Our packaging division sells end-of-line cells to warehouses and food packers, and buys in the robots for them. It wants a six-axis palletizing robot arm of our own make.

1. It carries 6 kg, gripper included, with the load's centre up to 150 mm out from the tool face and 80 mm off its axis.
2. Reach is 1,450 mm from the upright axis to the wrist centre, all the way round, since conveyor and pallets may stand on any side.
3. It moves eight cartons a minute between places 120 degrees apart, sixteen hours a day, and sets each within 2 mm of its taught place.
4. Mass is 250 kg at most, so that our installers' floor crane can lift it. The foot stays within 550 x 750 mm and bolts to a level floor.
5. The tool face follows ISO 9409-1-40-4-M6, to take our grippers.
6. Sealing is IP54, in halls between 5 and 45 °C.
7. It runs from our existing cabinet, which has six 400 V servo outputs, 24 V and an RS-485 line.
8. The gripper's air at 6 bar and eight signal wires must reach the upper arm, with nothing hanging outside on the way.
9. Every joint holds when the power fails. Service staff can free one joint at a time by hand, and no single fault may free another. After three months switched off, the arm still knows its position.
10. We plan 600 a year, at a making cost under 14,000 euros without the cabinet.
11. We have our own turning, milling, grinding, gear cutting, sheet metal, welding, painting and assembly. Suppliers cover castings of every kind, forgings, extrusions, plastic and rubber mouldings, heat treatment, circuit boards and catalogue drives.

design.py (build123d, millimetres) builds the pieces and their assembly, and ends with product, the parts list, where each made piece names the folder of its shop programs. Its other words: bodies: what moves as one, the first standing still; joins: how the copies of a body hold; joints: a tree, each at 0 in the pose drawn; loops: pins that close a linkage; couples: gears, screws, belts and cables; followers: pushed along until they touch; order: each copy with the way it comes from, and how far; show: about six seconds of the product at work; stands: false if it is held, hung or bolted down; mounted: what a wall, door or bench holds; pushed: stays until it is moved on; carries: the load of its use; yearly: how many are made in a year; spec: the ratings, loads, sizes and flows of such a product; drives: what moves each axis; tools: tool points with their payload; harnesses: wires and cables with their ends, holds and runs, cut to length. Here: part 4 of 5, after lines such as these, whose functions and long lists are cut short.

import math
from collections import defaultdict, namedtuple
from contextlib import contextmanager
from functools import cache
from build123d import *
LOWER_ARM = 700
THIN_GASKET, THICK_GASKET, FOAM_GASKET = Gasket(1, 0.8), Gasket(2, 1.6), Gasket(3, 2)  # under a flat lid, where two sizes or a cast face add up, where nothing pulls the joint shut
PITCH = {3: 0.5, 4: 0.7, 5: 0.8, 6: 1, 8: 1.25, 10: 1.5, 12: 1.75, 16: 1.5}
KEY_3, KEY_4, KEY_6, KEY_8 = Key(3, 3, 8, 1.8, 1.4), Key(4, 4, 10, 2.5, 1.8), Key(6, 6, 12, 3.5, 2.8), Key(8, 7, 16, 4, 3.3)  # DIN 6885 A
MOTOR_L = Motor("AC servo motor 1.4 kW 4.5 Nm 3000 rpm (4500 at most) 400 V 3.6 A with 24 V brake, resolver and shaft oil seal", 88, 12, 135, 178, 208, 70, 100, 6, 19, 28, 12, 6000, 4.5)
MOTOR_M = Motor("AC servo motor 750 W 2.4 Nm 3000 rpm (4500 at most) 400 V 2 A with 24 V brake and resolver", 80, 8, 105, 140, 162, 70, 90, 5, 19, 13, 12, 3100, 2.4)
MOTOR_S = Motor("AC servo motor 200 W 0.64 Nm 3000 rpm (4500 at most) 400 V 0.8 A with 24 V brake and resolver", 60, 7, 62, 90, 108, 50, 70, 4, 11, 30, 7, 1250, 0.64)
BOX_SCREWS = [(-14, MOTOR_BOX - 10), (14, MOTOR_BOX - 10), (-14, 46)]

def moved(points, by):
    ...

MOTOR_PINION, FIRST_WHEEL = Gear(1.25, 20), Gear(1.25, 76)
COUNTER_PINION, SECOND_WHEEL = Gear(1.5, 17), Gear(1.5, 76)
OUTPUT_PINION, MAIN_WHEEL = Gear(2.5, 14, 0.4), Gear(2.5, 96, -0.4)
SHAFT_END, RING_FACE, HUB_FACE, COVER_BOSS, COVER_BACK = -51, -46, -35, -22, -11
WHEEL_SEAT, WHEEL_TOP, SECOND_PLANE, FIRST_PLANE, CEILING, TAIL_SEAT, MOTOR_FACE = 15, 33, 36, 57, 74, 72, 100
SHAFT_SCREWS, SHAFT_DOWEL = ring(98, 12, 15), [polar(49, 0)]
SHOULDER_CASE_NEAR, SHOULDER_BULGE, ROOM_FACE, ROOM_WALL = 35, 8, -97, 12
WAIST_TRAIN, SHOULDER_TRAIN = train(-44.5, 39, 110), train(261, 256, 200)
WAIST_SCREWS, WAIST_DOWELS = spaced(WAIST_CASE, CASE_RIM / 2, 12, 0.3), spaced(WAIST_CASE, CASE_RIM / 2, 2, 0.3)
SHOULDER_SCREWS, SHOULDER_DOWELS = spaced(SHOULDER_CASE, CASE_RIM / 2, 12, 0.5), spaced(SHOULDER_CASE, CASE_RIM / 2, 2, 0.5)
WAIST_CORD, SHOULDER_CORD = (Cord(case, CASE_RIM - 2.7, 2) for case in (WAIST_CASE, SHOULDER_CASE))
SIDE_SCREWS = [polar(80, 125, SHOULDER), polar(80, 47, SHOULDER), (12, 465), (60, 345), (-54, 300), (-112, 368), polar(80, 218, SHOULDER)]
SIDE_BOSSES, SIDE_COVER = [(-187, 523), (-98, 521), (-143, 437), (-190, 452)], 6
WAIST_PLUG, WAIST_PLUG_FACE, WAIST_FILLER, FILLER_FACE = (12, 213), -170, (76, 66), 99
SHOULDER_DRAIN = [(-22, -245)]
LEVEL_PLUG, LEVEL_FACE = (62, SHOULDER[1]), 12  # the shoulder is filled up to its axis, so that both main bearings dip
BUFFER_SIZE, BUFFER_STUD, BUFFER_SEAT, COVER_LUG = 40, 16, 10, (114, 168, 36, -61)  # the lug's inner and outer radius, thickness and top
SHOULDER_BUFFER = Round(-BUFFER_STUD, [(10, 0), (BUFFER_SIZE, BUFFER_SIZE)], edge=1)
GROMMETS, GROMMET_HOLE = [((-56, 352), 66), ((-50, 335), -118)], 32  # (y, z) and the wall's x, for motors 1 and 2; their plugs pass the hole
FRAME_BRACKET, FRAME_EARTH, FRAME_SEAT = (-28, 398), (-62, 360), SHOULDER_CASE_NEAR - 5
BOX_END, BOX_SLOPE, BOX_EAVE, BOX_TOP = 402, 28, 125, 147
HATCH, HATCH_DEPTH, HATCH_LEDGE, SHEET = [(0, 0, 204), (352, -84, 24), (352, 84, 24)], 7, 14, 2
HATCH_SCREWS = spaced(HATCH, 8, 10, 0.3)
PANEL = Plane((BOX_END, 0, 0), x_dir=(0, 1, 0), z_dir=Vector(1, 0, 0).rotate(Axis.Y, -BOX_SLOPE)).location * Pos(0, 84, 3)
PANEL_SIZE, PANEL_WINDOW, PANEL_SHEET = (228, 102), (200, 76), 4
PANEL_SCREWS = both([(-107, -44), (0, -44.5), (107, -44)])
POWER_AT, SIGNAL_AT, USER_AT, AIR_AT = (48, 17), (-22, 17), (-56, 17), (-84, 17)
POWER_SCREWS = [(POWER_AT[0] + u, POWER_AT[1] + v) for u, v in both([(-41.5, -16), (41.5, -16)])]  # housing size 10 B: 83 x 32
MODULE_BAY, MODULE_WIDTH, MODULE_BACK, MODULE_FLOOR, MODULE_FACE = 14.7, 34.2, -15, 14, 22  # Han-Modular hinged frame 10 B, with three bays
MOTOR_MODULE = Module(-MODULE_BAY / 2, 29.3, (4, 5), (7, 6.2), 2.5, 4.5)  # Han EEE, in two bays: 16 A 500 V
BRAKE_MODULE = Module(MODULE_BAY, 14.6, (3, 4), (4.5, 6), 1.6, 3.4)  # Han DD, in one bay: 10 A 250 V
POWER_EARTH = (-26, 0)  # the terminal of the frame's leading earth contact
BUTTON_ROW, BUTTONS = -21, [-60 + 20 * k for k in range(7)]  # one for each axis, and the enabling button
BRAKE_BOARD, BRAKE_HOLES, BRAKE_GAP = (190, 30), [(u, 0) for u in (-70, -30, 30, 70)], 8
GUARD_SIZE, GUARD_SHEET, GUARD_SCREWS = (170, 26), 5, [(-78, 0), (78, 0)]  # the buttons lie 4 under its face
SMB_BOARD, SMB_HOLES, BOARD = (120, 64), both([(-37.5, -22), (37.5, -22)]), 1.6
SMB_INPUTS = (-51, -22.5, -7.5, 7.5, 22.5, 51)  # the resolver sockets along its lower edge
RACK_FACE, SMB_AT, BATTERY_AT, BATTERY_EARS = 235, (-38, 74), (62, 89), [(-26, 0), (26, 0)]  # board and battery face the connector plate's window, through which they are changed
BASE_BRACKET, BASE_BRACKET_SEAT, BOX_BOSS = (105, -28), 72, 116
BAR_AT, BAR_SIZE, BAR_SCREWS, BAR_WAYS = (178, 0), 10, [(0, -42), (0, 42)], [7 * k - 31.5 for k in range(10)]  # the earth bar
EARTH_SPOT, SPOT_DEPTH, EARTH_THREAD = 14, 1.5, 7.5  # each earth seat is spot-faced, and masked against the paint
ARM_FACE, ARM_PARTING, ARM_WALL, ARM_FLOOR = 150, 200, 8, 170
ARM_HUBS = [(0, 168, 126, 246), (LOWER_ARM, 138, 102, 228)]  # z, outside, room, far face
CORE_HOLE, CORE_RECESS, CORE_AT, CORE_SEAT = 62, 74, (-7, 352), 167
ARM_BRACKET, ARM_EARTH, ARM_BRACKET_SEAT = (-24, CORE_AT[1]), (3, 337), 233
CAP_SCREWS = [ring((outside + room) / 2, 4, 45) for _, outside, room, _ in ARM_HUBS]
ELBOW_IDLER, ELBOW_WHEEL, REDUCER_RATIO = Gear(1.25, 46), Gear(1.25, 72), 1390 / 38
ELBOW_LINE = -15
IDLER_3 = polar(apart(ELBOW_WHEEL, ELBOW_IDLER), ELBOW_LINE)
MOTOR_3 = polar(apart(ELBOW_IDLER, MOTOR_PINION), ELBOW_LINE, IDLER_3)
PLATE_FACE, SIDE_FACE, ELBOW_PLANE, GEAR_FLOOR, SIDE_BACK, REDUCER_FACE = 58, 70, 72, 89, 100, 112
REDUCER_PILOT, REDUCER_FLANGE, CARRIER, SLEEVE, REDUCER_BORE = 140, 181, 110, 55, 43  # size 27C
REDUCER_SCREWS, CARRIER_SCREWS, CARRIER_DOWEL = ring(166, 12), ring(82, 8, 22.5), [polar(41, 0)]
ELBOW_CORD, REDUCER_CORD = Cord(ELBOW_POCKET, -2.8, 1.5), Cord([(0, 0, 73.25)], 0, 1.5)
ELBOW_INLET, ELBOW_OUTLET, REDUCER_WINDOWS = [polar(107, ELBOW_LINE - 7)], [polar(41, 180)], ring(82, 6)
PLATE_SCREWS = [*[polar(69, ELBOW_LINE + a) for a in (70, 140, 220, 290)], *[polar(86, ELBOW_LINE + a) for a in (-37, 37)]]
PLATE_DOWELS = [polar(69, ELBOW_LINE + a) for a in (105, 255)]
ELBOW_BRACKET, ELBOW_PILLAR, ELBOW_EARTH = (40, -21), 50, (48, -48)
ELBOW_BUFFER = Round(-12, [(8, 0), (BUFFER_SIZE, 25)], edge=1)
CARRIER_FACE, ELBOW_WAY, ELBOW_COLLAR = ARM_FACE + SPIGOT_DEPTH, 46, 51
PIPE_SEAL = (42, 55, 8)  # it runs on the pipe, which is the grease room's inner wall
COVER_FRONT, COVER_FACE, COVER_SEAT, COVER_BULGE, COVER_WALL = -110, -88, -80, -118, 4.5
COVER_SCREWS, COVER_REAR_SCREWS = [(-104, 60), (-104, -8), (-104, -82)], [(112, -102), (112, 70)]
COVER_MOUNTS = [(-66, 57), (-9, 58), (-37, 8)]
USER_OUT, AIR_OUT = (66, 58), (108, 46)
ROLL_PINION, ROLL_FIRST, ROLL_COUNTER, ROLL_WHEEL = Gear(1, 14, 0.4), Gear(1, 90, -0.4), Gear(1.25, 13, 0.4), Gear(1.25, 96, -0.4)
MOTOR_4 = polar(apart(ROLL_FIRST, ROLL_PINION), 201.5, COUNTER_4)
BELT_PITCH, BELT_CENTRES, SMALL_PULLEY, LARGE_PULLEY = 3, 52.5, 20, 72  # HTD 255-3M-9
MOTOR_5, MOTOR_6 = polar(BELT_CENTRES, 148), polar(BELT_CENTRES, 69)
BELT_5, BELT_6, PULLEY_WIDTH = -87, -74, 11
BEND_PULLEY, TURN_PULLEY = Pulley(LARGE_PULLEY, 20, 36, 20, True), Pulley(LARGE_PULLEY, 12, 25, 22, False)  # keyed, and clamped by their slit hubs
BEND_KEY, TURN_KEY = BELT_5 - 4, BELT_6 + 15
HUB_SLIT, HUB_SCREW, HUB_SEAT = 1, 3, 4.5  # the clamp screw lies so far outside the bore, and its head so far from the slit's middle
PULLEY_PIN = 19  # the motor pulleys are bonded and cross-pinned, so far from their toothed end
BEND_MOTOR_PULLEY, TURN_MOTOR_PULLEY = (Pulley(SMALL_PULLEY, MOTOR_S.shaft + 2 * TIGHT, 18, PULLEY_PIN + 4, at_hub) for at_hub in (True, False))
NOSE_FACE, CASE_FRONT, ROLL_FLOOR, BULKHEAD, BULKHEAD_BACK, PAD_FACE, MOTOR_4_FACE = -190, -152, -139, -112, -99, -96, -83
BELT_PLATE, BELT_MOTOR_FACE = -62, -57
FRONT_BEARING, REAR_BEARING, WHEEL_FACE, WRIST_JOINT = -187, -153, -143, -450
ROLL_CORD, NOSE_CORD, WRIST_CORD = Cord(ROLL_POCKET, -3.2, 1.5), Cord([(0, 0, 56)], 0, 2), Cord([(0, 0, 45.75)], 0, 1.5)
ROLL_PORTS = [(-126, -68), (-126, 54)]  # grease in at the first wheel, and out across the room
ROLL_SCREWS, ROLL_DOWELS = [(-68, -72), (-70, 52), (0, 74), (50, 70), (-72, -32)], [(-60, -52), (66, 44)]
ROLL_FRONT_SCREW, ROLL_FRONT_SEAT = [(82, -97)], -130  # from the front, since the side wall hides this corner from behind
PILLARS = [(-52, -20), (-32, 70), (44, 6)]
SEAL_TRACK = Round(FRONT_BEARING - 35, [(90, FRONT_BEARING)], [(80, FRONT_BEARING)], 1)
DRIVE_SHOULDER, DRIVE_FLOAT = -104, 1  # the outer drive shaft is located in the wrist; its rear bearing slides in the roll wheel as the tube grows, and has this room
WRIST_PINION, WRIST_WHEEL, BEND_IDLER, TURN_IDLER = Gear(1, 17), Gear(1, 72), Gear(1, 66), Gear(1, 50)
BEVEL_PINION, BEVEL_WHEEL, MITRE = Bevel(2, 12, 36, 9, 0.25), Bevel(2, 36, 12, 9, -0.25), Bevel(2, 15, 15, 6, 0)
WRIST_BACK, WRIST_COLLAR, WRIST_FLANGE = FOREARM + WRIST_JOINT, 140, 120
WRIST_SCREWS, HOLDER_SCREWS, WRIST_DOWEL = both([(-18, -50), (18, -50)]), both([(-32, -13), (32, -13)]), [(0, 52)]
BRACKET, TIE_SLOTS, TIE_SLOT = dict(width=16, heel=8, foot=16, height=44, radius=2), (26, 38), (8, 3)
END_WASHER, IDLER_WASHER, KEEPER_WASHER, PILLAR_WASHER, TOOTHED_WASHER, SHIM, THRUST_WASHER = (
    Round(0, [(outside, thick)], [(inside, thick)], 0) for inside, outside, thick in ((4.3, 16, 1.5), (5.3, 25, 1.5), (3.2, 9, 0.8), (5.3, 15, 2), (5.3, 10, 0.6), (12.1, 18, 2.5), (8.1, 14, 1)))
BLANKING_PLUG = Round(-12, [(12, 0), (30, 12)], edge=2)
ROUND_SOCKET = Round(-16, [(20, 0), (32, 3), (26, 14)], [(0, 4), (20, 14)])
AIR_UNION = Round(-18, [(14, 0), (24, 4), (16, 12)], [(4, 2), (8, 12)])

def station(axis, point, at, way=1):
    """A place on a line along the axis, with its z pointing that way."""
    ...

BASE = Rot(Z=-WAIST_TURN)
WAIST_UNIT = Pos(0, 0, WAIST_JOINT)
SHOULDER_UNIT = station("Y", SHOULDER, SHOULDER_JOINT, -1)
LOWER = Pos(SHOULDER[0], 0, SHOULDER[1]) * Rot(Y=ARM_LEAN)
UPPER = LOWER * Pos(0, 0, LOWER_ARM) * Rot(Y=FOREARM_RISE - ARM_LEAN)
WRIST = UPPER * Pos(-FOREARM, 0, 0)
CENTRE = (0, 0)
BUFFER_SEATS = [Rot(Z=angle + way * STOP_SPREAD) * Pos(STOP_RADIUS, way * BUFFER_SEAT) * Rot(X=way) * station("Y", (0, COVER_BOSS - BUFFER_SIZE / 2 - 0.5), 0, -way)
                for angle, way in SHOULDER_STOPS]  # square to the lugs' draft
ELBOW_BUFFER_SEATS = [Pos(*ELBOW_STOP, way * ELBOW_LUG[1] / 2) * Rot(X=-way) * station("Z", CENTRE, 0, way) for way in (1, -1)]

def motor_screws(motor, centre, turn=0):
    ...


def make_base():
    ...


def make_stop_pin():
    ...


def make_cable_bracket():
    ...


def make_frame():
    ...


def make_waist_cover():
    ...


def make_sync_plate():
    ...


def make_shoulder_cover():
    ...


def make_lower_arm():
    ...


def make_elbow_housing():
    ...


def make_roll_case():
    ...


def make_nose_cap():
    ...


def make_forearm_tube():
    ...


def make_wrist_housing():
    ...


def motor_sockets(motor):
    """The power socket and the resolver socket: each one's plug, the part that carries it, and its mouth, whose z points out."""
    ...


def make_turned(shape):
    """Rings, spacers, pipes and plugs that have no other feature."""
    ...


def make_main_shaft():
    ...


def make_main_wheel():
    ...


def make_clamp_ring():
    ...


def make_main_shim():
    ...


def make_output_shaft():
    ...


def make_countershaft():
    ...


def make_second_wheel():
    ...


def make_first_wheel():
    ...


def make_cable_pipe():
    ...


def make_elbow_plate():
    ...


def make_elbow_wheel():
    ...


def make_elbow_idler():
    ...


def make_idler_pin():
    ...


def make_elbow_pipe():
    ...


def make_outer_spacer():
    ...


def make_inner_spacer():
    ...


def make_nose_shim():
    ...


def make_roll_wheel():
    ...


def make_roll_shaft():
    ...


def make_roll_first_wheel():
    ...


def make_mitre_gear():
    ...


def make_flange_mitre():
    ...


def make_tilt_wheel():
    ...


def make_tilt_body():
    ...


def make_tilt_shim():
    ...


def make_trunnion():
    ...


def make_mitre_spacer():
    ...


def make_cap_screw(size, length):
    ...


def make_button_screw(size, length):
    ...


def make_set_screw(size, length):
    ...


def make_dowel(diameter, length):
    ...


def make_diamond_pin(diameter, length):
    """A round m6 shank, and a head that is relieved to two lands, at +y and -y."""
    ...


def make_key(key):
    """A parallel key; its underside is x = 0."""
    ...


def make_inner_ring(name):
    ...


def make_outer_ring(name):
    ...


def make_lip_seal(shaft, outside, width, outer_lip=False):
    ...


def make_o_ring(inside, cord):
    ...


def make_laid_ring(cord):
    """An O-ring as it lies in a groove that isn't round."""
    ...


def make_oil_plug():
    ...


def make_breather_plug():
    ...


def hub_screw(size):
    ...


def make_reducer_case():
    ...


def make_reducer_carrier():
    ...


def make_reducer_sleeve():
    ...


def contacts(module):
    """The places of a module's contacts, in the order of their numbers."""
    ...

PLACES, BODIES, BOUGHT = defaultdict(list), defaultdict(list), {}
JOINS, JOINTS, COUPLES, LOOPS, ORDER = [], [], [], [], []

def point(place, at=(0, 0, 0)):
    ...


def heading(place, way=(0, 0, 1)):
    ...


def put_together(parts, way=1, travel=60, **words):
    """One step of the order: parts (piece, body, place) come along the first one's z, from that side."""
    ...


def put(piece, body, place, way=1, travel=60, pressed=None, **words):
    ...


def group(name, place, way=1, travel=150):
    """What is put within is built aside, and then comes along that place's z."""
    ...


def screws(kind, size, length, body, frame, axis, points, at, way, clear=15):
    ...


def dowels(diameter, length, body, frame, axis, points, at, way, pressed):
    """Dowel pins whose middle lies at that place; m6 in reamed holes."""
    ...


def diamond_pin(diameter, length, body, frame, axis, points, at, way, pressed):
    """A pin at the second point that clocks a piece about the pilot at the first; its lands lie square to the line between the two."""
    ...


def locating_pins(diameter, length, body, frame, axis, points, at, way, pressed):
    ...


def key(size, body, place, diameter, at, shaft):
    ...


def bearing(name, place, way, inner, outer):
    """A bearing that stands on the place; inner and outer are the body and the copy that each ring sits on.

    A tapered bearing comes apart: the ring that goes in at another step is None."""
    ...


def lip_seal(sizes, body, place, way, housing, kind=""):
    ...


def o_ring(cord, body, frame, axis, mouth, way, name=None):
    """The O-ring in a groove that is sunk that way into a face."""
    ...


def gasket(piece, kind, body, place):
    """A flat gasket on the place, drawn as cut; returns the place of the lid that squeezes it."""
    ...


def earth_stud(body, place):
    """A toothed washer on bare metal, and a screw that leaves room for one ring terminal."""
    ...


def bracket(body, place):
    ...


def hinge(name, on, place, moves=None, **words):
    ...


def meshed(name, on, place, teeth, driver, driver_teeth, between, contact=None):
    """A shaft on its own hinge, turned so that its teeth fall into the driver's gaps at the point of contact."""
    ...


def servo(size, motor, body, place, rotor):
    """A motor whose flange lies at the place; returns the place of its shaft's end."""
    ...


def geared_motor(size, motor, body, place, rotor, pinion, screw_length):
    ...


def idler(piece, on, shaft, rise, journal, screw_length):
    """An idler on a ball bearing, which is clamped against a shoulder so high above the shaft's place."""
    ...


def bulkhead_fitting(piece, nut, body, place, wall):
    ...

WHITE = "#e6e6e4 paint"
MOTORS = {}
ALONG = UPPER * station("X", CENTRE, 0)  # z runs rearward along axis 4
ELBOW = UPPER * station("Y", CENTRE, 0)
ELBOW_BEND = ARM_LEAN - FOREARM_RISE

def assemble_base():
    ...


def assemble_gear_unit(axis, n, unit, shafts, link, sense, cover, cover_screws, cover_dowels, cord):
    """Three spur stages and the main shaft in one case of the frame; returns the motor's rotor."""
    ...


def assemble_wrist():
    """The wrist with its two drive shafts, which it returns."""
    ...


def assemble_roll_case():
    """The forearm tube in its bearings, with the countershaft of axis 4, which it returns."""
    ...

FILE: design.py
def assemble_upper_arm():
    housing = put("Elbow housing", "upper arm", UPPER)

    # axis 3
    sleeve = hinge("reducer input", "upper arm", ELBOW)
    COUPLES.append({"follows": sleeve.joint, "drive": "elbow", "ratio": REDUCER_RATIO, "between": ["Reducer sleeve-1", "Reducer carrier-1"], "unit": True})
    o_ring(REDUCER_CORD, "upper arm", UPPER, "Y", REDUCER_FACE, -1)
    with group("reducer", ELBOW, 1, 80):
        put_together([("Reducer case", "upper arm", ELBOW), ("Reducer carrier", "lower arm", ELBOW * Rot(Z=ELBOW_BEND)), ("Reducer sleeve", sleeve.joint, ELBOW)])
        key(KEY_4, sleeve.joint, ELBOW, SLEEVE, ELBOW_PLANE + 6, "Reducer sleeve-1")
        put("Elbow wheel", sleeve.joint, ELBOW * Pos(0, 0, ELBOW_PLANE), -1, pressed="Reducer sleeve-1")  # shrunk on: at 100 C its bore is 0.05 wider, and it slides on by hand
        put("Elbow pipe", "lower arm", ELBOW, travel=120, pressed="Reducer carrier-1")  # on sealant
        screws("Set", 8, 8, "lower arm", ELBOW * Rot(Z=ELBOW_BEND), "Z", ELBOW_OUTLET, CARRIER_FACE - 1, 1)
        diamond_pin(6, 14, "lower arm", ELBOW * Rot(Z=ELBOW_BEND), "Z", [CENTRE, *CARRIER_DOWEL], CARRIER_FACE, 1, "Reducer carrier-1")
    screws("Cap", 6, 25, "upper arm", UPPER, "Y", REDUCER_SCREWS, REDUCER_FACE + 14, 1)
    between = meshed("elbow idler", "upper arm", UPPER * station("Y", IDLER_3, SIDE_FACE), ELBOW_IDLER.teeth, sleeve, ELBOW_WHEEL.teeth, ["Elbow idler-1", "Elbow wheel-1"])
    locating_pins(6, 16, "upper arm", UPPER, "Y", PLATE_DOWELS, SIDE_FACE, -1, housing)
    with group("elbow plate", ELBOW, -1, 30):
        plate = put("Elbow plate", "upper arm", UPPER)
        idler("Elbow idler", "upper arm", between, ELBOW_PLANE - SIDE_FACE, plate, 12)
        lip_seal(PIPE_SEAL, "upper arm", ELBOW * Pos(0, 0, PLATE_FACE + 1), -1, plate)
        o_ring(ELBOW_CORD, "upper arm", UPPER, "Y", SIDE_FACE, -1, "Elbow")
        put("Tie pillar", "upper arm", ELBOW_HOLD * Pos(0, 0, -ELBOW_PILLAR))
        bracket("upper arm", ELBOW_HOLD)
        earth_stud("upper arm", EARTH_STUDS["upper arm"])
    screws("Cap", 5, 20, "upper arm", UPPER, "Y", PLATE_SCREWS, PLATE_FACE, -1)
    screws("Set", 8, 8, "upper arm", UPPER, "Y", ELBOW_INLET, SIDE_BACK, 1)

    # axis 4 and the wrist
    locating_pins(6, 16, "upper arm", UPPER, "X", ROLL_DOWELS, BULKHEAD, -1, housing)
    lip_seal((40, 52, 7), "upper arm", UPPER * station("X", CENTRE, BULKHEAD + 7, -1), 1, housing)
    with group("roll case", ALONG, -1, 60):
        counter = assemble_roll_case()
    screws("Cap", 6, 30, "upper arm", UPPER, "X", ROLL_SCREWS, PAD_FACE, 1)
    screws("Cap", 6, 30, "upper arm", UPPER, "X", ROLL_FRONT_SCREW, ROLL_FRONT_SEAT, -1, 30)
    screws("Set", 8, 8, "upper arm", UPPER, "Y", ROLL_PORTS, SIDE_BACK - 1, 1)
    dowels(6, 16, "forearm", UPPER, "X", WRIST_DOWEL, WRIST_JOINT, -1, "Forearm tube-1")
    o_ring(WRIST_CORD, "forearm", UPPER, "X", WRIST_JOINT, 1)
    with group("wrist", ALONG, -1, 420):
        bend, turn = assemble_wrist()
    screws("Cap", 6, 25, "forearm", WRIST, "X", WRIST_SCREWS, WRIST_COLLAR, -1)
    bearing("6804", ALONG * Pos(0, 0, DRIVE_SHOULDER), 1, (bend.joint, "Outer shaft-1"), ("forearm", None))

    # belts of axes 5 and 6: the large pulleys are flanged in front and the small ones behind, so all slide together from the rear
    for axis, shaft, centre, plane, place, size, key_size, key_at in (("Bend", bend, MOTOR_5, BELT_5, Pos(0, 0, BELT_5 + PULLEY_WIDTH) * Rot(X=180), BEND_PULLEY, KEY_3, BEND_KEY),
                                                                      ("Turn", turn, MOTOR_6, BELT_6, Pos(0, 0, BELT_6), TURN_PULLEY, KEY_4, TURN_KEY)):
        host = "Inner shaft-1" if shaft is turn else "Outer shaft-1"
        key(key_size, shaft.joint, shaft.place, size.bore, key_at, host)
        JOINS.append([put(axis + " pulley", shaft.joint, shaft.place * place, 1 if shaft is turn else -1), host, "clamp"])
        screws("Button", 3, 12, shaft.joint, shaft.place * place, "Y", hub_screw(size), HUB_SEAT, 1, 100)
        belt = put("Toothed belt", "upper arm", ALONG * Pos(0, 0, plane) * Rot(Z=math.degrees(math.atan2(centre[1], centre[0]))))
        COUPLES.append({"follows": axis.lower() + " rotor", "drive": shaft.joint, "between": [axis + " motor pulley-1", axis + " pulley-1"], "belt": belt})
    flange = UPPER * station("X", MOTOR_4, MOTOR_4_FACE, -1) * Rot(Z=180)
    rotor = meshed("roll rotor", "upper arm", flange, ROLL_PINION.teeth, counter, ROLL_FIRST.teeth, ["Roll pinion-1", "Roll first wheel-1"])
    geared_motor("Small", MOTOR_S, "upper arm", flange, rotor, "Roll pinion", 16)
    put_together([("Pillar", "upper arm", ALONG * Pos(*p, PAD_FACE)) for p in PILLARS])
    with group("wrist motors", ALONG, 1, 60):
        put("Belt plate", "upper arm", ALONG * Pos(0, 0, BELT_PLATE))
        for axis, shaft, centre, plane in (("bend", bend, MOTOR_5, BELT_5), ("turn", turn, MOTOR_6, BELT_6)):
            flange = UPPER * station("X", centre, BELT_MOTOR_FACE, -1)
            rotor = hinge(axis + " rotor", "upper arm", flange)
            with group(axis + " motor", flange, -1, 60):
                servo("Small", MOTOR_S, "upper arm", flange, rotor)
                place = flange * (Pos(0, 0, BELT_MOTOR_FACE - plane) * Rot(Y=180) if shaft is bend else Pos(0, 0, BELT_MOTOR_FACE - plane - 11))
                host = MOTORS[rotor.joint][2][1]
                JOINS.append([put(axis.capitalize() + " motor pulley", rotor.joint, place, -1 if shaft is bend else 1), host, "glue"])  # retaining compound
                dowels(3, 18, rotor.joint, place, "X", [(0, PULLEY_PIN)], 0, 1, host)
            screws("Cap", 4, 12, "upper arm", flange, "Z", motor_screws(MOTOR_S, CENTRE), -MOTOR_S.flange, -1)
    put_together([("Pillar washer", "upper arm", ALONG * Pos(*p, BELT_MOTOR_FACE)) for p in PILLARS], travel=20)
    screws("Cap", 5, 14, "upper arm", ALONG, "Z", PILLARS, BELT_MOTOR_FACE + PILLAR_WASHER.outside[0][1], 1)

    # motor 3
    flange = UPPER * station("Y", MOTOR_3, PLATE_FACE) * Rot(Z=90 - ELBOW_LINE)
    rotor = meshed("elbow rotor", "upper arm", flange, MOTOR_PINION.teeth, between, ELBOW_IDLER.teeth, ["Motor pinion-1", "Elbow idler-1"])
    geared_motor("Medium", MOTOR_M, "upper arm", flange, rotor, "Motor pinion", 14)


def assemble_electrics():
    put_together([("Toothed washer", "base", EARTH_BAR * Pos(*p, -TOOTHED_WASHER.outside[0][1])) for p in BAR_SCREWS])
    put("Earth bar", "base", EARTH_BAR)
    screws("Button", 5, 16, "base", EARTH_BAR, "Z", BAR_SCREWS, BAR_SIZE, 1)
    put("Measurement board", "base", SMB)
    screws("Cap", 3, 10, "base", SMB, "Z", SMB_HOLES, BOARD, 1)
    put("Battery", "base", BATTERY, path=[heading(BATTERY, (0, 0, 10)), [0, 0, -BOX_TOP]])  # in service it is tilted out through the window
    screws("Button", 5, 10, "base", BATTERY, "Z", BATTERY_EARS, 2, 1)
    bracket("base", BASE_HOLD)
    for body, place in (("frame", FRAME_HOLD), ("lower arm", ARM_HOLD)):
        earth_stud(body, EARTH_STUDS[body])
        bracket(body, place)


def assemble_connector_plate(panel):
    outside = panel * Pos(0, 0, PANEL_SHEET)
    with group("connector plate", panel, 1, 60):
        plate = put("Connector plate", "base", panel)
        put("Power socket", "base", outside * Pos(*POWER_AT))
        screws("Cap", 4, 8, "base", outside, "Z", POWER_SCREWS, 4, 1)
        for piece, nut, at in (("Round socket", "Socket nut", SIGNAL_AT), ("Round socket", "Socket nut", USER_AT), ("Air union", "Union nut", AIR_AT)):
            bulkhead_fitting(piece, nut, "base", outside * Pos(*at), PANEL_SHEET)
        board, buttons = panel * Pos(0, BUTTON_ROW, -BRAKE_GAP - BOARD), outside * Pos(0, BUTTON_ROW)
        put_together([("Board spacer", "base", board * station("Z", p, BOARD + BRAKE_GAP, -1)) for p in BRAKE_HOLES])
        put("Brake release board", "base", board, -1)
        screws("Cap", 3, 6, "base", board, "Z", BRAKE_HOLES, 0, -1)
        JOINS.extend([cap, plate, "press"] for cap in put_together([("Button cap", "base", buttons * Pos(u, 0)) for u in BUTTONS]))
        put("Button guard", "base", buttons)
        screws("Button", 4, 8, "base", buttons, "Z", GUARD_SCREWS, GUARD_SHEET, 1)
    screws("Button", 5, 12, "base", outside, "Z", PANEL_SCREWS, 0, 1)


def assemble_covers():
    for at, wall in GROMMETS:
        put("Grommet", "frame", station("X", at, wall + math.copysign(1, wall), math.copysign(1, wall)), travel=14, pressed="Frame-1")
    lid = gasket("Side gasket", THIN_GASKET, "frame", station("Y", CENTRE, ROOM_FACE, -1))
    put("Side cover", "frame", lid)
    screws("Button", 5, 16, "frame", lid, "Z", SIDE_SCREWS, SIDE_COVER - 1, 1)
    screws("Set", 8, 8, "frame", lid, "Z", SIDE_BOSSES, SIDE_COVER + 3, 1)
    for hub, (z, _, _, far), holes in zip(("Shoulder", "Elbow"), ARM_HUBS, CAP_SCREWS):
        place = gasket(hub + " gasket", THIN_GASKET, "lower arm", LOWER * station("Y", (0, z), far))
        put(hub + " cap", "lower arm", place)
        screws("Button", 5, 12, "lower arm", place, "Z", holes, 4, 1)
    with group("motor cover", ELBOW, -1, 200):
        cover = put("Motor cover", "upper arm", UPPER)
        for piece, kind, place in (("Rim gasket", THICK_GASKET, station("Y", CENTRE, SIDE_FACE, -1)), ("Front gasket", FOAM_GASKET, station("X", CENTRE, BULKHEAD))):
            JOINS.append([put(piece, "upper arm", UPPER * place * Pos(0, 0, kind.fitted - kind.free), -1, 30), cover, "glue"])  # self-adhesive
        for piece, nut, at in (("Round socket", "Socket nut", USER_OUT), ("Air union", "Union nut", AIR_OUT)):
            bulkhead_fitting(piece, nut, "upper arm", UPPER * station("Y", at, COVER_FACE - 3, -1), COVER_WALL + 3)
        screws("Set", 8, 8, "upper arm", UPPER, "Y", COVER_MOUNTS, COVER_FACE - 4, -1)
    screws("Cap", 5, 16, "upper arm", UPPER, "Y", COVER_SCREWS, COVER_FACE + 1, -1)
    screws("Cap", 5, 20, "upper arm", UPPER, "Y", COVER_REAR_SCREWS, SIDE_FACE + 10, 1)
    under = HATCH_DEPTH - THIN_GASKET.fitted - SHEET
    put("Bottom gasket", "base", BASE * Pos(0, 0, HATCH_DEPTH - (THIN_GASKET.free + THIN_GASKET.fitted) / 2), -1, 30)
    put("Bottom plate", "base", BASE * Pos(0, 0, under), -1)
    screws("Button", 5, 10, "base", BASE, "Z", HATCH_SCREWS, under, -1)


SMB, BATTERY = (BASE * station("X", at, RACK_FACE) for at in (SMB_AT, BATTERY_AT))
EARTH_BAR = BASE * station("Z", BAR_AT, BOX_BOSS + SPOT_DEPTH - TOOTHED_WASHER.outside[0][1], -1)
EARTH_STUDS = {  # each wire leaves along x
    "upper arm": UPPER * station("Y", ELBOW_EARTH, PLATE_FACE, -1) * Rot(Z=180),
    "frame": station("Y", FRAME_EARTH, FRAME_SEAT + SPOT_DEPTH, -1) * Rot(Z=90),
    "lower arm": LOWER * station("Y", ARM_EARTH, ARM_BRACKET_SEAT + SPOT_DEPTH, -1) * Rot(Z=-90)}
BASE_HOLD = BASE * station("Z", BASE_BRACKET, BASE_BRACKET_SEAT, -1) * Rot(Z=-90)
FRAME_HOLD = station("Y", FRAME_BRACKET, FRAME_SEAT, -1)
ARM_HOLD = LOWER * station("Y", ARM_BRACKET, ARM_BRACKET_SEAT, -1)
ELBOW_HOLD = UPPER * station("Y", ELBOW_BRACKET, PLATE_FACE - ELBOW_PILLAR, -1) * Rot(Z=180)

assemble_base()
with group("gearbox unit", WAIST_UNIT, 1, 60):
    put("Frame", "frame", Location())
    waist_rotor = assemble_gear_unit("waist", 1, WAIST_UNIT, WAIST_TRAIN, "base", -1, "Waist cover", WAIST_SCREWS, WAIST_DOWELS, WAIST_CORD)
    shoulder_rotor = assemble_gear_unit("shoulder", 2, SHOULDER_UNIT, SHOULDER_TRAIN, "lower arm", 1, "Shoulder cover", SHOULDER_SCREWS, SHOULDER_DOWELS, SHOULDER_CORD)
    put("Oil plug", "frame", station("Y", WAIST_PLUG, WAIST_PLUG_FACE, -1))
    put("Breather plug", "frame", WAIST_UNIT * Pos(*WAIST_FILLER, FILLER_FACE))
    put("Oil plug", "frame", SHOULDER_UNIT * station("Z", *SHOULDER_DRAIN, COVER_BACK, -1))
    put("Oil plug", "frame", station("X", LEVEL_PLUG, LEVEL_FACE))
    for place in BUFFER_SEATS:
        put("Shoulder buffer", "frame", SHOULDER_UNIT * place, travel=BUFFER_STUD + 5)
screws("Cap", 12, 50, "base", BASE, "Z", SHAFT_SCREWS, BOX_BOSS, -1)
put("Lower arm", "lower arm", LOWER)
ORDER[-1].update({"from": [0, 1, 0]})
screws("Cap", 12, 40, "lower arm", LOWER, "Y", SHAFT_SCREWS, ARM_FLOOR, 1)
with group("upper arm", ELBOW, -1, 60):
    assemble_upper_arm()
    for place in ELBOW_BUFFER_SEATS:
        put("Elbow buffer", "upper arm", UPPER * place, travel=20)
screws("Cap", 8, 30, "lower arm", LOWER, "Y", moved(CARRIER_SCREWS, (0, LOWER_ARM)), ARM_FLOOR, 1)
assemble_electrics()
for rotor, flange in ((waist_rotor, WAIST_UNIT * station("Z", WAIST_TRAIN.motor, MOTOR_FACE, -1)), (shoulder_rotor, SHOULDER_UNIT * station("Z", SHOULDER_TRAIN.motor, MOTOR_FACE, -1) * Rot(Z=180))):
    geared_motor("Large", MOTOR_L, "frame", flange, rotor, "Motor pinion", 25)
    screws("Cap", 4, 8, "frame", flange, "Z", BOX_SCREWS, 3 - MOTOR_L.length, -1)
PANEL_SEAT = gasket("Panel gasket", THICK_GASKET, "base", BASE * PANEL)
WIRED_AFTER = ORDER[-1]["put"][-1]
assemble_connector_plate(PANEL_SEAT)
put("Core plug", "lower arm", LOWER * station("Y", CORE_AT, CORE_SEAT, -1), pressed="Lower arm-1")
assemble_covers()


# ================================================================ wiring
# The controller stands in its own cabinet, with the six servo amplifiers and the stop circuit. A stop opens the contactors of
# the amplifiers and both the RELEASE and the +24V line, so that the spring brakes close whatever a button does.
# Rails, each from the cabinet and fused there:
#   U, V, W 1-6   400 V from one amplifier each, pins 1-18 of the power socket's 500 V motor module; 3.6, 3.6, 2, 0.8, 0.8, 0.8 A, and 2.5 times that at the peak, or 1.95 times for 1 and 2
#   RELEASE       24 V 1.8 A, the power socket's brake module -> brake release board -> a transistor and a diode for each of the six brakes; the cabinet
#                 grounds RUN, which turns these transistors on, only while its key is not at "service"
#   +24V          24 V 1.8 A, live only with the cabinet's key at "service", brake module -> brake release board -> the enabling button's
#                 transistor -> a transistor for each axis button; ARMED tells the cabinet of an enabling switch that sticks
#   +24V_SMB      24 V 0.1 A, signal socket -> measurement board, which feeds and reads the six resolvers and answers on RS-485
#   VBAT          3.6 V, 0.33 A awake and 3.3 mA on average, from the fused battery while the cabinet is off: the board steps it up, goes on pulsing the resolvers and counts turns
# Earth: the power socket's leading contact -> the earth bar on the base -> one wire to each motor and to a stud on frame, lower arm and upper arm.
# Each motor has two plugs: one for phases, earth and brake, and one for the resolver, whose three twisted pairs have their screens on pins at both ends.
# The harness is crimped on the bench, plugs in at every end, and is drawn in from the base. Between the ties its wires lie loose,
# and each tie is closed with its joint at mid-range: 180 degrees fall on 310 along the waist, 120 on 225 along the shoulder, 155 on 210 along the elbow.
MOTOR_AMPS = {"waist": 3.6, "shoulder": 3.6, "elbow": 2, "roll": 0.8, "bend": 0.8, "turn": 0.8}
BRAKE_LINES = [("+24V", "red", 1.8), ("GND", "blue", 1.8), ("RELEASE", "orange", 1.8), ("GND", "blue", 1.8), ("ARMED", "white", 0.01), ("RUN", "grey", 0.01)]
BUNDLE, ARM_BUNDLE = 19, 16


def tie(copy, place, along, bundle=BUNDLE):
    return {"tie": copy, "at": point(place, (BRACKET["foot"] + SHEET + bundle / 2, 0, sum(TIE_SLOTS) / 2)), "along": heading(place, along)}


def breakout(frame, at, along):
    return {"at": point(frame, at), "along": heading(frame, along)}


def plugged(copy, by, place, **words):
    """An end that comes out along the place's z."""
    return {"on": copy, "by": by, "at": point(place), "out": heading(place), "row": heading(place, (1, 0, 0)), **words}


def pair(start, end, nets, first):
    """A screened twisted pair on two pins in a row; the screen has a pin of its own."""
    cores = [[net, str(first + k), str(first + k), colour, 0.05] for k, (net, colour) in enumerate(zip(nets, ("white", "brown")))]
    return {"kind": "1x2x0.08 screened robot cable", "d": 2.4, "from": start, "to": end, "cores": [*cores, ["GND", str(first + 2), str(first + 2), "screen", 0]]}


def way(frame, *points):
    return [point(frame, p) for p in points]

def arm_harness():
    behind = lambda at, depth: PANEL_SEAT * station("Z", at, PANEL_SHEET + depth, -1)
    under_cover = lambda at, depth: UPPER * station("Y", at, COVER_FACE - 3 - depth)
    insert, terminals = behind(POWER_AT, MODULE_BACK), EARTH_BAR * station("X", (0, BAR_SIZE / 2), BAR_SIZE / 2)
    numbered = lambda module: {str(k): point(insert, (*p, 0)) for k, p in enumerate(contacts(module), 1)}
    ends = {"motor module": plugged("Power socket-1", "ferrule", insert * Pos(MOTOR_MODULE.at, 0), pins=numbered(MOTOR_MODULE) | {"PE": point(insert, (*POWER_EARTH, 0))}, amps=16),
            "earth bar": plugged("Earth bar-1", "ferrule", terminals, pins={str(k): point(terminals, (y, 0, 0)) for k, y in enumerate(BAR_WAYS, 1)}),
            "brakes": {"board": "Brake release board-1", "ref": "J2"},
            "signal": plugged("Round socket-1", "M12 8", behind(SIGNAL_AT, ROUND_SOCKET.start), keyed="numbered sleeve"), "link": {"board": "Measurement board-1", "ref": "J1"},
            "user in": plugged("Round socket-2", "M12 8", behind(USER_AT, ROUND_SOCKET.start), keyed="numbered sleeve"),
            "user out": plugged("Round socket-3", "M12 8", under_cover(USER_OUT, ROUND_SOCKET.start)),
            "air in": plugged("Air union-1", "fitting", behind(AIR_AT, AIR_UNION.start)), "air out": plugged("Air union-2", "fitting", under_cover(AIR_OUT, AIR_UNION.start))}
    wires = [["PE", "motor module.PE", "earth bar.10", "AWG14 flex PTFE green-yellow"]]
    for n, (body, place) in enumerate(EARTH_STUDS.items(), 1):
        ends[body + " earth"] = {"on": f"Earth screw-{n}", "by": "ring M5", "at": point(place, (0, 0, TOOTHED_WASHER.outside[0][1])), "out": heading(place, (1, 0, 0)), "row": heading(place)}
        wires.append(["PE", f"earth bar.{6 + n}", body + " earth.1", "AWG16 flex PTFE green-yellow"])
    cables = [{"kind": "2x2x0.25 screened twisted-pair cable", "d": 4.2, "from": "signal", "to": "link", "cores": [
                  [net, str(k), str(k), colour, 0.1] for k, (net, colour) in enumerate((("+24V_SMB", "red"), ("GND", "blue"), ("RS485_A", "white"), ("RS485_B", "brown"), ("GND", "screen")), 1)]},
              *[{"kind": "1x2x0.14 robot cable", "d": 2.4, "from": "user in", "to": "user out",
                 "cores": [[f"USER{k}", str(k), str(k), colour, 0.25] for k, colour in enumerate(("white", "brown"), first)]} for first in (1, 3, 5, 7)],
              {"kind": "PU hose 6x4 with 480 mm of braided sleeve through the waist", "d": 6, "from": "air in", "to": "air out"}]
    for n, (axis, amps) in enumerate(MOTOR_AMPS.items(), 1):
        motor, place, names = MOTORS[axis + " rotor"]
        for end, (plug, part, mouth) in zip((" power", " resolver"), motor_sockets(motor)):
            ends[axis + end] = plugged(next(name for name in names if part in name), plug.name, place * mouth, keyed="numbered sleeve")
        ends[f"input {n}"] = {"board": "Measurement board-1", "ref": f"J{n + 1}", "keyed": "numbered sleeve"}
        size, pins = f"AWG{20 if amps > 3 else 22} flex PTFE 600 V ", [f"{axis} power.{pin}" for pin in motor_sockets(motor)[0][0].pins]
        wires += [[f"{phase}{n}", f"motor module.{3 * n - 2 + k}", pins[k], size + colour, amps] for k, (phase, colour) in enumerate(zip("UVW", ("brown", "black", "grey")))]
        wires += [["PE", f"earth bar.{n}", pins[3], size + "green-yellow"],
                  [f"BRAKE{n}", f"brakes.{n}", pins[4], "AWG24 flex PTFE 600 V violet", 0.4], ["GND", f"brakes.{n + 6}", pins[5], "AWG24 flex PTFE 600 V blue", 0.4]]
        cables += [pair(f"input {n}", axis + " resolver", (winding + "_P", winding + "_N"), first) for winding, first in (("EXC", 1), (f"SIN{n}", 4), (f"COS{n}", 7))]
    holds = {"panel": breakout(BASE, (305, 72, 32), (0, 1, 0)), "board": breakout(BASE, (150, 0, 40), (-1, 0, 0)),
             "base tie": tie("Cable bracket-2", BASE_HOLD, (0, -1, 0)), "frame tie": tie("Cable bracket-3", FRAME_HOLD, (0, 1, 0)),
             "frame": breakout(Location(), (-8, -10, 432), (-0.5, -0.5, 0.7)),
             "motor 1": breakout(Pos(*WAIST_TRAIN.motor), (-8, -62, 380), (0.5, 0, 0.85)), "motor 2": breakout(Location(), (-236, -80, 327), (-0.5, -0.85, 0)),
             "arm": breakout(LOWER, (0, 204, 280), (0, 0, 1)),
             "arm tie": tie("Cable bracket-4", ARM_HOLD, (0, 1, 0), ARM_BUNDLE), "elbow tie": tie("Cable bracket-1", ELBOW_HOLD, (0, 0, 1), ARM_BUNDLE),
             "motors": breakout(UPPER, (14, -42, -21), (0, -1, 0))}
    runs = [*[[end, length, "panel"] for end, length in (("motor module", 80), ("brakes", 190), ("signal", 120), ("user in", 155), ("air in", 195))],
            {"via": ["panel", 325, *way(BASE, (295, 118, 34), (250, 150, 36), (200, 140, 38), (184, 90, 40), (180, 30, 40)), "board"], "cover": "ties"},  # this loop lets the connector plate come 200 off
            *[[f"input {n}", length, *way(SMB, (u, -42, 26), (u, -59, 0)), "board"] for n, (u, length) in enumerate(zip(SMB_INPUTS, (195, 175, 170, 160, 155, 155)), 1)],
            ["link", 205, *way(SMB, (50, -26, 42), (40, -58, 0)), "board"],
            ["earth bar", 120, *way(BASE, (202, 12, 85), (185, 6, 48)), "board"],
            ["board", 45.5, "base tie", 520, *way(BASE, (45, 0, 45), (5, 0, 85), (0, 0, 130), (0, 0, 300)), "frame tie", 37, "frame"],
            {"via": ["frame", 260, [-18, -42, 440], [-8, -60, 400], [20, -57, 358], [52, -56, 352], [75, -56, 352], "motor 1"], "cover": "grey sleeve"},
            {"via": ["frame", 335, [-40, -36, 440], [-62, -48, 400], [-76, -50, 350], [-104, -50, 335], [-130, -50, 335], [-200, -54, 332], "motor 2"], "cover": "grey sleeve"},
            *[{"via": [f"motor {n}", length, axis + end], "cover": "grey sleeve"} for n, axis in ((1, "waist"), (2, "shoulder")) for end, length in ((" power", 50), (" resolver", 65))],
            ["frame", 130, [-35, -5, 445], [-60, 20, 415], "frame earth"],
            ["frame", 710, [-50, -50, 466], [-112, -64, 482], *way(LOWER, (0, -20, 0), (0, 160, 0), (0, 200, 22), (0, 208, 80)), "arm", 75, "arm tie",
             565, *way(LOWER, (0, 200, 620), (0, 198, 678), (0, 160, 700), (0, 60, 700)), "elbow tie", 18, "motors"],
            ["arm", 60, "lower arm earth"],
            ["motors", 165, *way(UPPER, (30, -55, -32), (40, -30, -36), (26, 25, -42), (18, 48, -48)), "upper arm earth"],
            ["motors", 140, *way(UPPER, (32, -58, -38), (50, -36, -66)), "roll power"],
            ["motors", 150, *way(UPPER, (32, -60, -32), (54, -36, -52), (52, 0, -68)), "roll resolver"],
            ["motors", 110, *way(UPPER, (40, -64, -16), (72, -62, 10)), "bend power"],
            ["motors", 125, *way(UPPER, (38, -62, -18), (64, -48, 0), (75, -36, 20)), "bend resolver"],
            ["motors", 160, *way(UPPER, (38, -60, -18), (60, -35, -4), (70, -10, 22), (76, -2, 42)), "turn power"],
            ["motors", 190, *way(UPPER, (38, -60, -18), (60, -35, -6), (66, 10, 14), (77, 30, 38)), "turn resolver"],
            {"via": ["motors", 220, *way(UPPER, (40, -62, -16), (76, -52, 8), (108, -42, 36)), "elbow power"], "cover": "ties"},
            ["motors", 215, *way(UPPER, (40, -68, -16), (80, -74, 10), (108, -72, 34)), "elbow resolver"],
            # these two are looped, so that the motor cover comes right off before they are unplugged
            {"via": ["motors", 320, *way(UPPER, (38, -60, -18), (62, -35, 2), (80, -12, 30), (120, 15, 36), (112, 46, 54), (84, 25, 66), (68, -12, 62)), "user out"], "cover": "ties"},
            ["motors", 330, *way(UPPER, (38, -64, -20), (60, -40, -10), (68, 0, 4), (92, 42, 28), (124, 28, 44), (114, -25, 48)), "air out"]]
    battery = {"name": "Battery", "after": WIRED_AFTER,
               "ends": {"pack": plugged("Battery-1", "lead", BATTERY * Pos(-10, 12, 37)), "board": {"board": "Measurement board-1", "ref": "J8"}},
               "runs": [["pack", 60, "board"]],
               "wires": [["VBAT", "pack.1", "board.1", "AWG26 red", 0.45], ["GND", "pack.2", "board.2", "AWG26 black", 0.45]]}
    brake_feed = {"name": "Brake feed", "after": "Brake release board-1",  # it stays on the connector plate, apart from the phases
                  "ends": {"brake module": plugged("Power socket-1", "ferrule", insert * Pos(BRAKE_MODULE.at, 0), pins=numbered(BRAKE_MODULE), amps=10),
                           "brake supply": {"board": "Brake release board-1", "ref": "J1"}},
                  "runs": [["brake module", 70, "brake supply"]],
                  "wires": [[net, f"brake module.{k}", f"brake supply.{k}", "AWG22 flex PTFE " + colour, amps] for k, (net, colour, amps) in enumerate(BRAKE_LINES, 1)]}
    return [{"name": "Arm", "after": WIRED_AFTER, "ends": ends, "holds": holds, "runs": runs, "wires": wires, "cables": cables}, battery, brake_feed]


HARNESSES = arm_harness()


def thread(male, diameter, pitch, start, end):
    return {"male": male, "d": diameter, "pitch": pitch, "from": list(start), "to": list(end)}


def axial(male, diameter, pitch, start, end, at=CENTRE):
    return thread(male, diameter, pitch, (*at, start), (*at, end))


def pulley_piece(size, hub, material, **words):
    return {"bought": f"timing pulley HTD 3M, {size.teeth} teeth, for a 9 mm belt, with one flange, bore {size.bore:.0f}, {hub}", "material": material, **words}


def clamp_pulley_piece(size):
    (x, z), = hub_screw(size)
    return pulley_piece(size, "keyway and slit clamp hub", "aluminium 6061-T6", threads=[thread(False, 3, PITCH[3], (x, -HUB_SLIT / 2, z), (x, -math.sqrt(size.hub ** 2 / 4 - x ** 2), z))])


REDUCER = "hollow-shaft cycloidal reducer, size 27C, 36.57:1, 265 Nm rated, 662 Nm peak, with moment bearings, output seal and grease outlet"
BOUGHT.update({
    "Reducer case": {"bought": REDUCER, "grams": 3900, "finish": WHITE},
    "Reducer carrier": {"bought": REDUCER, "grams": 4150, "finish": "steel", "threads": [axial(False, 8, 1.25, CARRIER_FACE, CARRIER_FACE - 16, p) for p in CARRIER_SCREWS + ELBOW_OUTLET]},
    "Reducer sleeve": {"bought": REDUCER, "grams": 450, "finish": "steel"},
    "Bend pulley": clamp_pulley_piece(BEND_PULLEY), "Turn pulley": clamp_pulley_piece(TURN_PULLEY),
    "Bend motor pulley": pulley_piece(BEND_MOTOR_PULLEY, "cross hole 3", "steel C45"), "Turn motor pulley": pulley_piece(TURN_MOTOR_PULLEY, "cross hole 3", "steel C45"),
    "Toothed belt": {"bought": "toothed belt HTD 255-3M-9", "material": "rubber CR", "finish": "black rubber"},
    "Flanged bush": {"bought": "flanged bronze bush 8 x 10 x 8", "material": "sintered bronze"},
    "Plain bush": {"bought": "bronze bush 12 x 15 x 10", "material": "sintered bronze"},
    "End washer": {"bought": "wide washer 4.3 x 16 x 1.5", "material": "steel C45"},
    "Idler washer": {"bought": "wide washer 5.3 x 25 x 1.5", "material": "steel C45"},
    "Pivot pin": {"bought": "dowel pin ISO 8735, 8 x 32, with a thread to pull it", "material": "bearing steel 100Cr6"},
    "Keeper washer": {"bought": "washer DIN 9021, 3.2 x 9 x 0.8", "material": "steel C45"},
    "Pillar washer": {"bought": "thick washer DIN 7349, 5.3 x 15 x 2", "material": "steel C45"},
    "Seal track": {"bought": "hardened and ground sleeve IR 80 x 90 x 35", "material": "bearing steel 100Cr6"},
    "Bore cap": {"bought": "rubber sealing plug for an 18 mm bore", "material": "rubber NBR", "finish": "black rubber"},
    "Shim ring": {"bought": "shim ring DIN 988, 12 x 18 x 2.5", "material": "spring steel"},
    "Thrust washer": {"bought": "hardened shim ring DIN 988, 8 x 14 x 1", "material": "spring steel"},
    "Pillar": {"bought": "hexagon spacer M5 x 34, male and female", "material": "free-cutting steel 11SMnPb30", "finish": "zinc steel", "threads": [axial(True, 5, 0.8, 0, -8), axial(False, 5, 0.8, 34, 24)]},
    "Board spacer": {"bought": "hexagon spacer M3 x 8, male and female", "material": "brass C360", "threads": [axial(True, 3, 0.5, 0, -PANEL_SHEET), axial(False, 3, 0.5, 8, 2)]},
    "Oil plug": {"bought": "magnetic screw plug DIN 908 M16x1.5 with bonded seal", "material": "steel C45", "finish": "blackened steel", "threads": [axial(True, 16, 1.5, 0, -12)]},
    "Breather plug": {"bought": "breather filler plug M16x1.5 with filter and dipstick", "material": "brass C360", "threads": [axial(True, 16, 1.5, 0, -12)]},
    "Shoulder buffer": {"bought": "solid polyurethane stop buffer 40 x 40, 90 Shore A, with M10 stud", "material": "TPU", "grams": 85, "finish": "black rubber", "threads": [axial(True, 10, 1.5, 0, -BUFFER_STUD)]},
    "Elbow buffer": {"bought": "solid polyurethane stop buffer 40 x 25, 90 Shore A, with M8 stud", "material": "TPU", "grams": 58, "finish": "black rubber", "threads": [axial(True, 8, 1.25, 0, ELBOW_BUFFER.start)]},
    "Blanking plug": {"bought": "blanking plug M12 for a lifting thread", "material": "PA6", "finish": "black plastic", "threads": [axial(True, 12, 1.75, 0, -12)]},
    "Grommet": {"bought": "slit cable grommet 10 for a 32 mm hole", "material": "rubber NBR", "finish": "light grey plastic"},
    "Button cap": {"bought": "silicone sealing cap with plunger, 10 mm hole", "material": "silicone", "finish": "black rubber"},
    "Power socket": {"bought": "heavy-duty modular bulkhead connector, size 10 B: hinged frame with a leading earth contact, a Han EEE module of 20 male crimp contacts, 16 A 500 V 6 kV, "
                               "and a Han DD module of 12 male crimp contacts, 10 A 250 V 4 kV", "grams": 190, "finish": "grey paint"},
    "Round socket": {"bought": "circular bulkhead feed-through with an M12 socket behind, 8 poles, 2 A, M20 thread", "grams": 45, "finish": "black plastic", "threads": [axial(True, 20, 1.5, 0, -16)]},
    "Socket nut": {"bought": "lock nut M20x1.5", "material": "brass C360", "threads": [axial(False, 20, 1.5, 0, 4)]},
    "Air union": {"bought": "push-in bulkhead union for a 6 mm air hose, 10 bar", "grams": 25, "finish": "black plastic", "threads": [axial(True, 14, 1, 0, -18)]},
    "Union nut": {"bought": "lock nut M14x1", "material": "brass C360", "threads": [axial(False, 14, 1, 0, 4)]},
    "Battery": {"bought": "primary lithium battery pack 3.6 V 13 Ah, spiral-wound for 1.8 A, in a case, with fuse and leads", "grams": 120, "finish": "black plastic"},
    "Tie pillar": {"bought": "hexagon spacer M5 x 50, male and female", "material": "free-cutting steel 11SMnPb30", "finish": "zinc steel",
                   "threads": [axial(True, 5, 0.8, 0, -6), axial(False, 5, 0.8, ELBOW_PILLAR, ELBOW_PILLAR - 10)]},
    "Earth bar": {"bought": "brass earth bar, 10 screw terminals", "material": "brass C360"},
    "Toothed washer": {"bought": "toothed washer DIN 6798 A, 5.3 x 10 x 0.6", "material": "spring steel", "finish": "zinc steel"},
    "Earth screw": {"bought": "ISO7380 M5x8"}})
BOUGHT["Large motor resolver"]["threads"] = [axial(False, 4, 0.7, 3 - MOTOR_L.length, 13 - MOTOR_L.length, p) for p in BOX_SCREWS]

MADE = {  # before machining, the foundry relieves the iron castings and hardens the A356 ones to T6
    ("cast iron", WHITE): ["Frame", "Waist cover", "Shoulder cover", "Clamp ring"],
    ("aluminium A356", WHITE): ["Base", "Side cover", "Lower arm", "Elbow housing", "Motor cover", "Roll case", "Forearm tube", "Wrist housing"],
    ("aluminium 6061-T6", WHITE): ["Shoulder cap", "Elbow cap", "Core plug", "Nose cap", "Wrist cover"],
    ("aluminium 6061-T6", "aluminium"): ["Elbow plate", "Bearing holder"],
    ("ductile iron", "steel"): ["Main shaft"],
    ("alloy steel 42CrMo4", "steel"): ["Trunnion", "Idler pin", "Inner shaft"],
    ("alloy steel 42CrMo4", WHITE): ["Stop pin"],
    ("alloy steel 42CrMo4", "#1f4a4c paint"): ["Tool flange"],
    ("case-hardening steel 16MnCr5", "steel"): [
        "Main wheel", "Output shaft", "Countershaft", "Second wheel", "First wheel", "Motor pinion", "Elbow wheel", "Elbow idler", "Roll wheel", "Roll shaft", "Roll first wheel", "Roll pinion",
        "Bend pinion", "Turn pinion", "Bevel wheel", "Mitre gear", "Flange mitre", "Cross shaft", "Bend idler", "Turn idler", "Tilt wheel", "Turn wheel"],
    ("steel C45", "blackened steel"): ["Tilt body", "Seal cap"],
    ("steel C45", "steel"): ["Elbow pipe"],
    ("structural steel S355", "steel"): ["Outer shaft", "Outer spacer", "Inner spacer", "Mitre spacer", "Flange spacer", "Journal spacer"],
    ("spring steel", "steel"): ["Main shim", "Nose shim", "Tilt shim", "Flange shim"],
    ("rubber NBR", "black rubber"): ["Panel gasket", "Bottom gasket", "Side gasket", "Shoulder gasket", "Elbow gasket", "Rim gasket", "Wrist gasket", "Lid gasket"],
    ("foam", "light grey plastic"): ["Front gasket"],
    ("mild steel S235", "zinc steel"): ["Belt plate", "Button guard"],
    ("steel DC01", "zinc steel"): ["Bottom plate", "Cable bracket"],
    ("steel DC01", WHITE): ["Sync plate", "Wrist lid"],
    ("steel DC01", "#3f7a80 paint"): ["Connector plate"],
    ("acetal (POM)", "black plastic"): ["Cable pipe"],
    ("FR4", "green plastic"): ["Measurement board", "Brake release board"]}


def drive(axis, stages, efficiency, speed, limits=(math.inf, math.inf), **words):
    """What the motor gives at the joint, up to what the gearing bears (rated, peak); a servo peaks at 2.5 times its rating."""
    motor, _, names = MOTORS[axis + " rotor"]
    torque = motor.torque * efficiency * math.prod(stages)
    return {"joint": axis, "by": names[:2], "rated": round(min(torque, limits[0])), "peak": round(min(2.5 * torque, limits[1])), "speed": speed, "brake": True, **words}


MAIN_STAGES = [FIRST_WHEEL.teeth / MOTOR_PINION.teeth, SECOND_WHEEL.teeth / COUNTER_PINION.teeth, MAIN_WHEEL.teeth / OUTPUT_PINION.teeth]
MAIN_LIMITS = (math.inf, 940)  # the controller's limit, for the 6205 at the cover end of each output shaft
WRIST_STAGES = [LARGE_PULLEY / SMALL_PULLEY, BEVEL_WHEEL.teeth / BEVEL_PINION.teeth, WRIST_WHEEL.teeth / WRIST_PINION.teeth]
CYCLE = [  # six angles and seconds: a carton goes from the conveyor to the pallet, with the flange facing down
    (50, 47, 9, 0, -55, 0, 1.2), (50, 67, 14, 0, -30, 0, 0.7), (50, 37, -6, 0, -80, 0, 0.7), (-70, 37, -6, 0, -80, 180, 1.2),
    (-70, 72, 4, 0, -35, 180, 0.8), (-30, 20, -15, 120, 60, -90, 1.1), (0, 0, 0, 0, 0, 0, 0.9)]


def copies(name, piece):
    return [place * piece for place in PLACES[name]]


if __name__ == "__main__":
    assembly = Compound(children=[
        *copies("Base", make_base()),  # Base
        *copies("Stop pin", make_stop_pin()),  # Stop pin
        *copies("Pivot pin", make_dowel(8, 32)),  # Pivot pin
        *copies("Set screw M4x16", make_set_screw(4, 16)),  # Set screw M4x16
        *copies("Blanking plug", make_turned(BLANKING_PLUG)),  # Blanking plug
        *copies("Frame", make_frame()),  # Frame
        *copies("Lip seal 65x85x7", make_lip_seal(65, 85, 7)),  # Lip seal 65x85x7
        *copies("Bearing 32914 inner ring", make_inner_ring("32914")),  # Bearing 32914 inner ring
        *copies("Bearing 32914 outer ring", make_outer_ring("32914")),  # Bearing 32914 outer ring
        *copies("Bearing 6203 inner ring", make_inner_ring("6203")),  # Bearing 6203 inner ring
        *copies("Bearing 6203 outer ring", make_outer_ring("6203")),  # Bearing 6203 outer ring
        *copies("Bearing 6205 inner ring", make_inner_ring("6205")),  # Bearing 6205 inner ring
        *copies("Bearing 6205 outer ring", make_outer_ring("6205")),  # Bearing 6205 outer ring
        *copies("Countershaft", make_countershaft()),  # Countershaft
        *copies("Key 6x6x12", make_key(KEY_6)),  # Key 6x6x12
        *copies("First wheel", make_first_wheel()),  # First wheel
        *copies("Output shaft", make_output_shaft()),  # Output shaft
        *copies("Key 8x7x16", make_key(KEY_8)),  # Key 8x7x16
        *copies("Second wheel", make_second_wheel()),  # Second wheel
        *copies("Main shaft", make_main_shaft()),  # Main shaft
        *copies("Diamond pin 10x18", make_diamond_pin(10, 18)),  # Diamond pin 10x18
        *copies("Main wheel", make_main_wheel()),  # Main wheel
        *copies("Cap screw M10x35", make_cap_screw(10, 35)),  # Cap screw M10x35
        *copies("Cable pipe", make_cable_pipe()),  # Cable pipe
        *copies("Dowel 6x16", make_dowel(6, 16)),  # Dowel 6x16
        *copies("Dowel 8x20", make_dowel(8, 20)),  # Dowel 8x20
        *copies("Diamond pin 8x16", make_diamond_pin(8, 16)),  # Diamond pin 8x16
        *copies("Diamond pin 6x14", make_diamond_pin(6, 14)),  # Diamond pin 6x14
        *copies("Waist cover", make_waist_cover()),  # Waist cover
        *copies("Waist O ring", make_laid_ring(WAIST_CORD)),  # Waist O ring
        *copies("Cap screw M8x25", make_cap_screw(8, 25)),  # Cap screw M8x25
        *copies("Bearing 32926 inner ring", make_inner_ring("32926")),  # Bearing 32926 inner ring
        *copies("Bearing 32926 outer ring", make_outer_ring("32926")),  # Bearing 32926 outer ring
        *copies("Main shim", make_main_shim()),  # Main shim
        *copies("O ring 186", make_o_ring(186, 2)),  # O ring 186
        *copies("Clamp ring", make_clamp_ring()),  # Clamp ring
        *copies("Lip seal 125x150x8", make_lip_seal(125, 150, 8)),  # Lip seal 125x150x8
        *copies("Lip seal 80x100x10", make_lip_seal(80, 100, 10, outer_lip=True)),  # Lip seal 80x100x10
        *copies("Cap screw M6x16", make_cap_screw(6, 16)),  # Cap screw M6x16
        *copies("Shoulder cover", make_shoulder_cover()),  # Shoulder cover
        *copies("Shoulder O ring", make_laid_ring(SHOULDER_CORD)),  # Shoulder O ring
        *copies("Oil plug", make_oil_plug()),  # Oil plug
        *copies("Breather plug", make_breather_plug()),  # Breather plug
        *copies("Shoulder buffer", make_turned(SHOULDER_BUFFER)),  # Shoulder buffer
        *copies("Sync plate", make_sync_plate()),  # Sync plate
        *copies("Elbow buffer", make_turned(ELBOW_BUFFER)),  # Elbow buffer
        *copies("Cap screw M12x50", make_cap_screw(12, 50)),  # Cap screw M12x50
        *copies("Lower arm", make_lower_arm()),  # Lower arm
        *copies("Cap screw M12x40", make_cap_screw(12, 40)),  # Cap screw M12x40
        *copies("Elbow housing", make_elbow_housing()),  # Elbow housing
        *copies("O ring 145", make_o_ring(145, 1.5)),  # O ring 145
        *copies("Reducer case", make_reducer_case()),  # Reducer case
        *copies("Reducer carrier", make_reducer_carrier()),  # Reducer carrier
        *copies("Reducer sleeve", make_reducer_sleeve()),  # Reducer sleeve
        *copies("Key 4x4x10", make_key(KEY_4)),  # Key 4x4x10
        *copies("Elbow wheel", make_elbow_wheel()),  # Elbow wheel
        *copies("Elbow pipe", make_elbow_pipe()),  # Elbow pipe
        *copies("Cap screw M6x25", make_cap_screw(6, 25)),  # Cap screw M6x25
        *copies("Elbow plate", make_elbow_plate()),  # Elbow plate
        *copies("Idler pin", make_idler_pin()),  # Idler pin
        *copies("Idler washer", make_turned(IDLER_WASHER)),  # Idler washer
        *copies("Bearing 6904 inner ring", make_inner_ring("6904")),  # Bearing 6904 inner ring
        *copies("Bearing 6904 outer ring", make_outer_ring("6904")),  # Bearing 6904 outer ring
        *copies("Elbow idler", make_elbow_idler()),  # Elbow idler
        *copies("End washer", make_turned(END_WASHER)),  # End washer
        *copies("Button screw M4x8", make_button_screw(4, 8)),  # Button screw M4x8
        *copies("Lip seal 42x55x8", make_lip_seal(*PIPE_SEAL)),  # Lip seal 42x55x8
        *copies("Elbow O ring", make_laid_ring(ELBOW_CORD)),  # Elbow O ring
        *copies("Cable bracket", make_cable_bracket()),  # Cable bracket
        *copies("Button screw M5x8", make_button_screw(5, 8)),  # Button screw M5x8
        *copies("Cap screw M5x20", make_cap_screw(5, 20)),  # Cap screw M5x20
        *copies("Set screw M8x8", make_set_screw(8, 8)),  # Set screw M8x8
        *copies("Lip seal 40x52x7", make_lip_seal(40, 52, 7)),  # Lip seal 40x52x7
        *copies("Roll case", make_roll_case()),  # Roll case
        *copies("Bearing 71816 inner ring", make_inner_ring("71816")),  # Bearing 71816 inner ring
        *copies("Bearing 71816 outer ring", make_outer_ring("71816")),  # Bearing 71816 outer ring
        *copies("Outer spacer", make_outer_spacer()),  # Outer spacer
        *copies("Inner spacer", make_inner_spacer()),  # Inner spacer
        *copies("Nose shim", make_nose_shim()),  # Nose shim
        *copies("O ring 110", make_o_ring(110, 2)),  # O ring 110
        *copies("Nose cap", make_nose_cap()),  # Nose cap
        *copies("Cap screw M6x20", make_cap_screw(6, 20)),  # Cap screw M6x20
        *copies("Lip seal 90x110x12", make_lip_seal(90, 110, 12)),  # Lip seal 90x110x12
        *copies("Forearm tube", make_forearm_tube()),  # Forearm tube
        *copies("Seal track", make_turned(SEAL_TRACK)),  # Seal track
        *copies("Bearing 6000 inner ring", make_inner_ring("6000")),  # Bearing 6000 inner ring
        *copies("Bearing 6000 outer ring", make_outer_ring("6000")),  # Bearing 6000 outer ring
        *copies("Roll wheel", make_roll_wheel()),  # Roll wheel
        *copies("Cap screw M5x25", make_cap_screw(5, 25)),  # Cap screw M5x25
        *copies("Roll shaft", make_roll_shaft()),  # Roll shaft
        *copies("Roll first wheel", make_roll_first_wheel()),  # Roll first wheel
        *copies("Roll O ring", make_laid_ring(ROLL_CORD)),  # Roll O ring
        *copies("Cap screw M6x30", make_cap_screw(6, 30)),  # Cap screw M6x30
        *copies("O ring 90", make_o_ring(90, 1.5)),  # O ring 90
        *copies("Wrist housing", make_wrist_housing()),  # Wrist housing
        *copies("Lip seal 35x42x4", make_lip_seal(35, 42, 4)),  # Lip seal 35x42x4
        *copies("Bearing 6807 inner ring", make_inner_ring("6807")),  # Bearing 6807 inner ring
        *copies("Bearing 6807 outer ring", make_outer_ring("6807")),  # Bearing 6807 outer ring
        *copies("Tilt body", make_tilt_body()),  # Tilt body
        *copies("Tilt wheel", make_tilt_wheel()),  # Tilt wheel
        *copies("Tilt shim", make_tilt_shim()),  # Tilt shim
        *copies("Dowel 4x10", make_dowel(4, 10)),  # Dowel 4x10
        *copies("Cap screw M4x25", make_cap_screw(4, 25)),  # Cap screw M4x25
        *copies("Trunnion", make_trunnion()),  # Trunnion
        *copies("Bearing 3001 inner ring", make_inner_ring("3001")),  # Bearing 3001 inner ring
        *copies("Bearing 3001 outer ring", make_outer_ring("3001")),  # Bearing 3001 outer ring
        *copies("Mitre spacer", make_mitre_spacer()),  # Mitre spacer
        *copies("Mitre gear", make_mitre_gear()),  # Mitre gear
        *copies("Flange mitre", make_flange_mitre()),  # Flange mitre
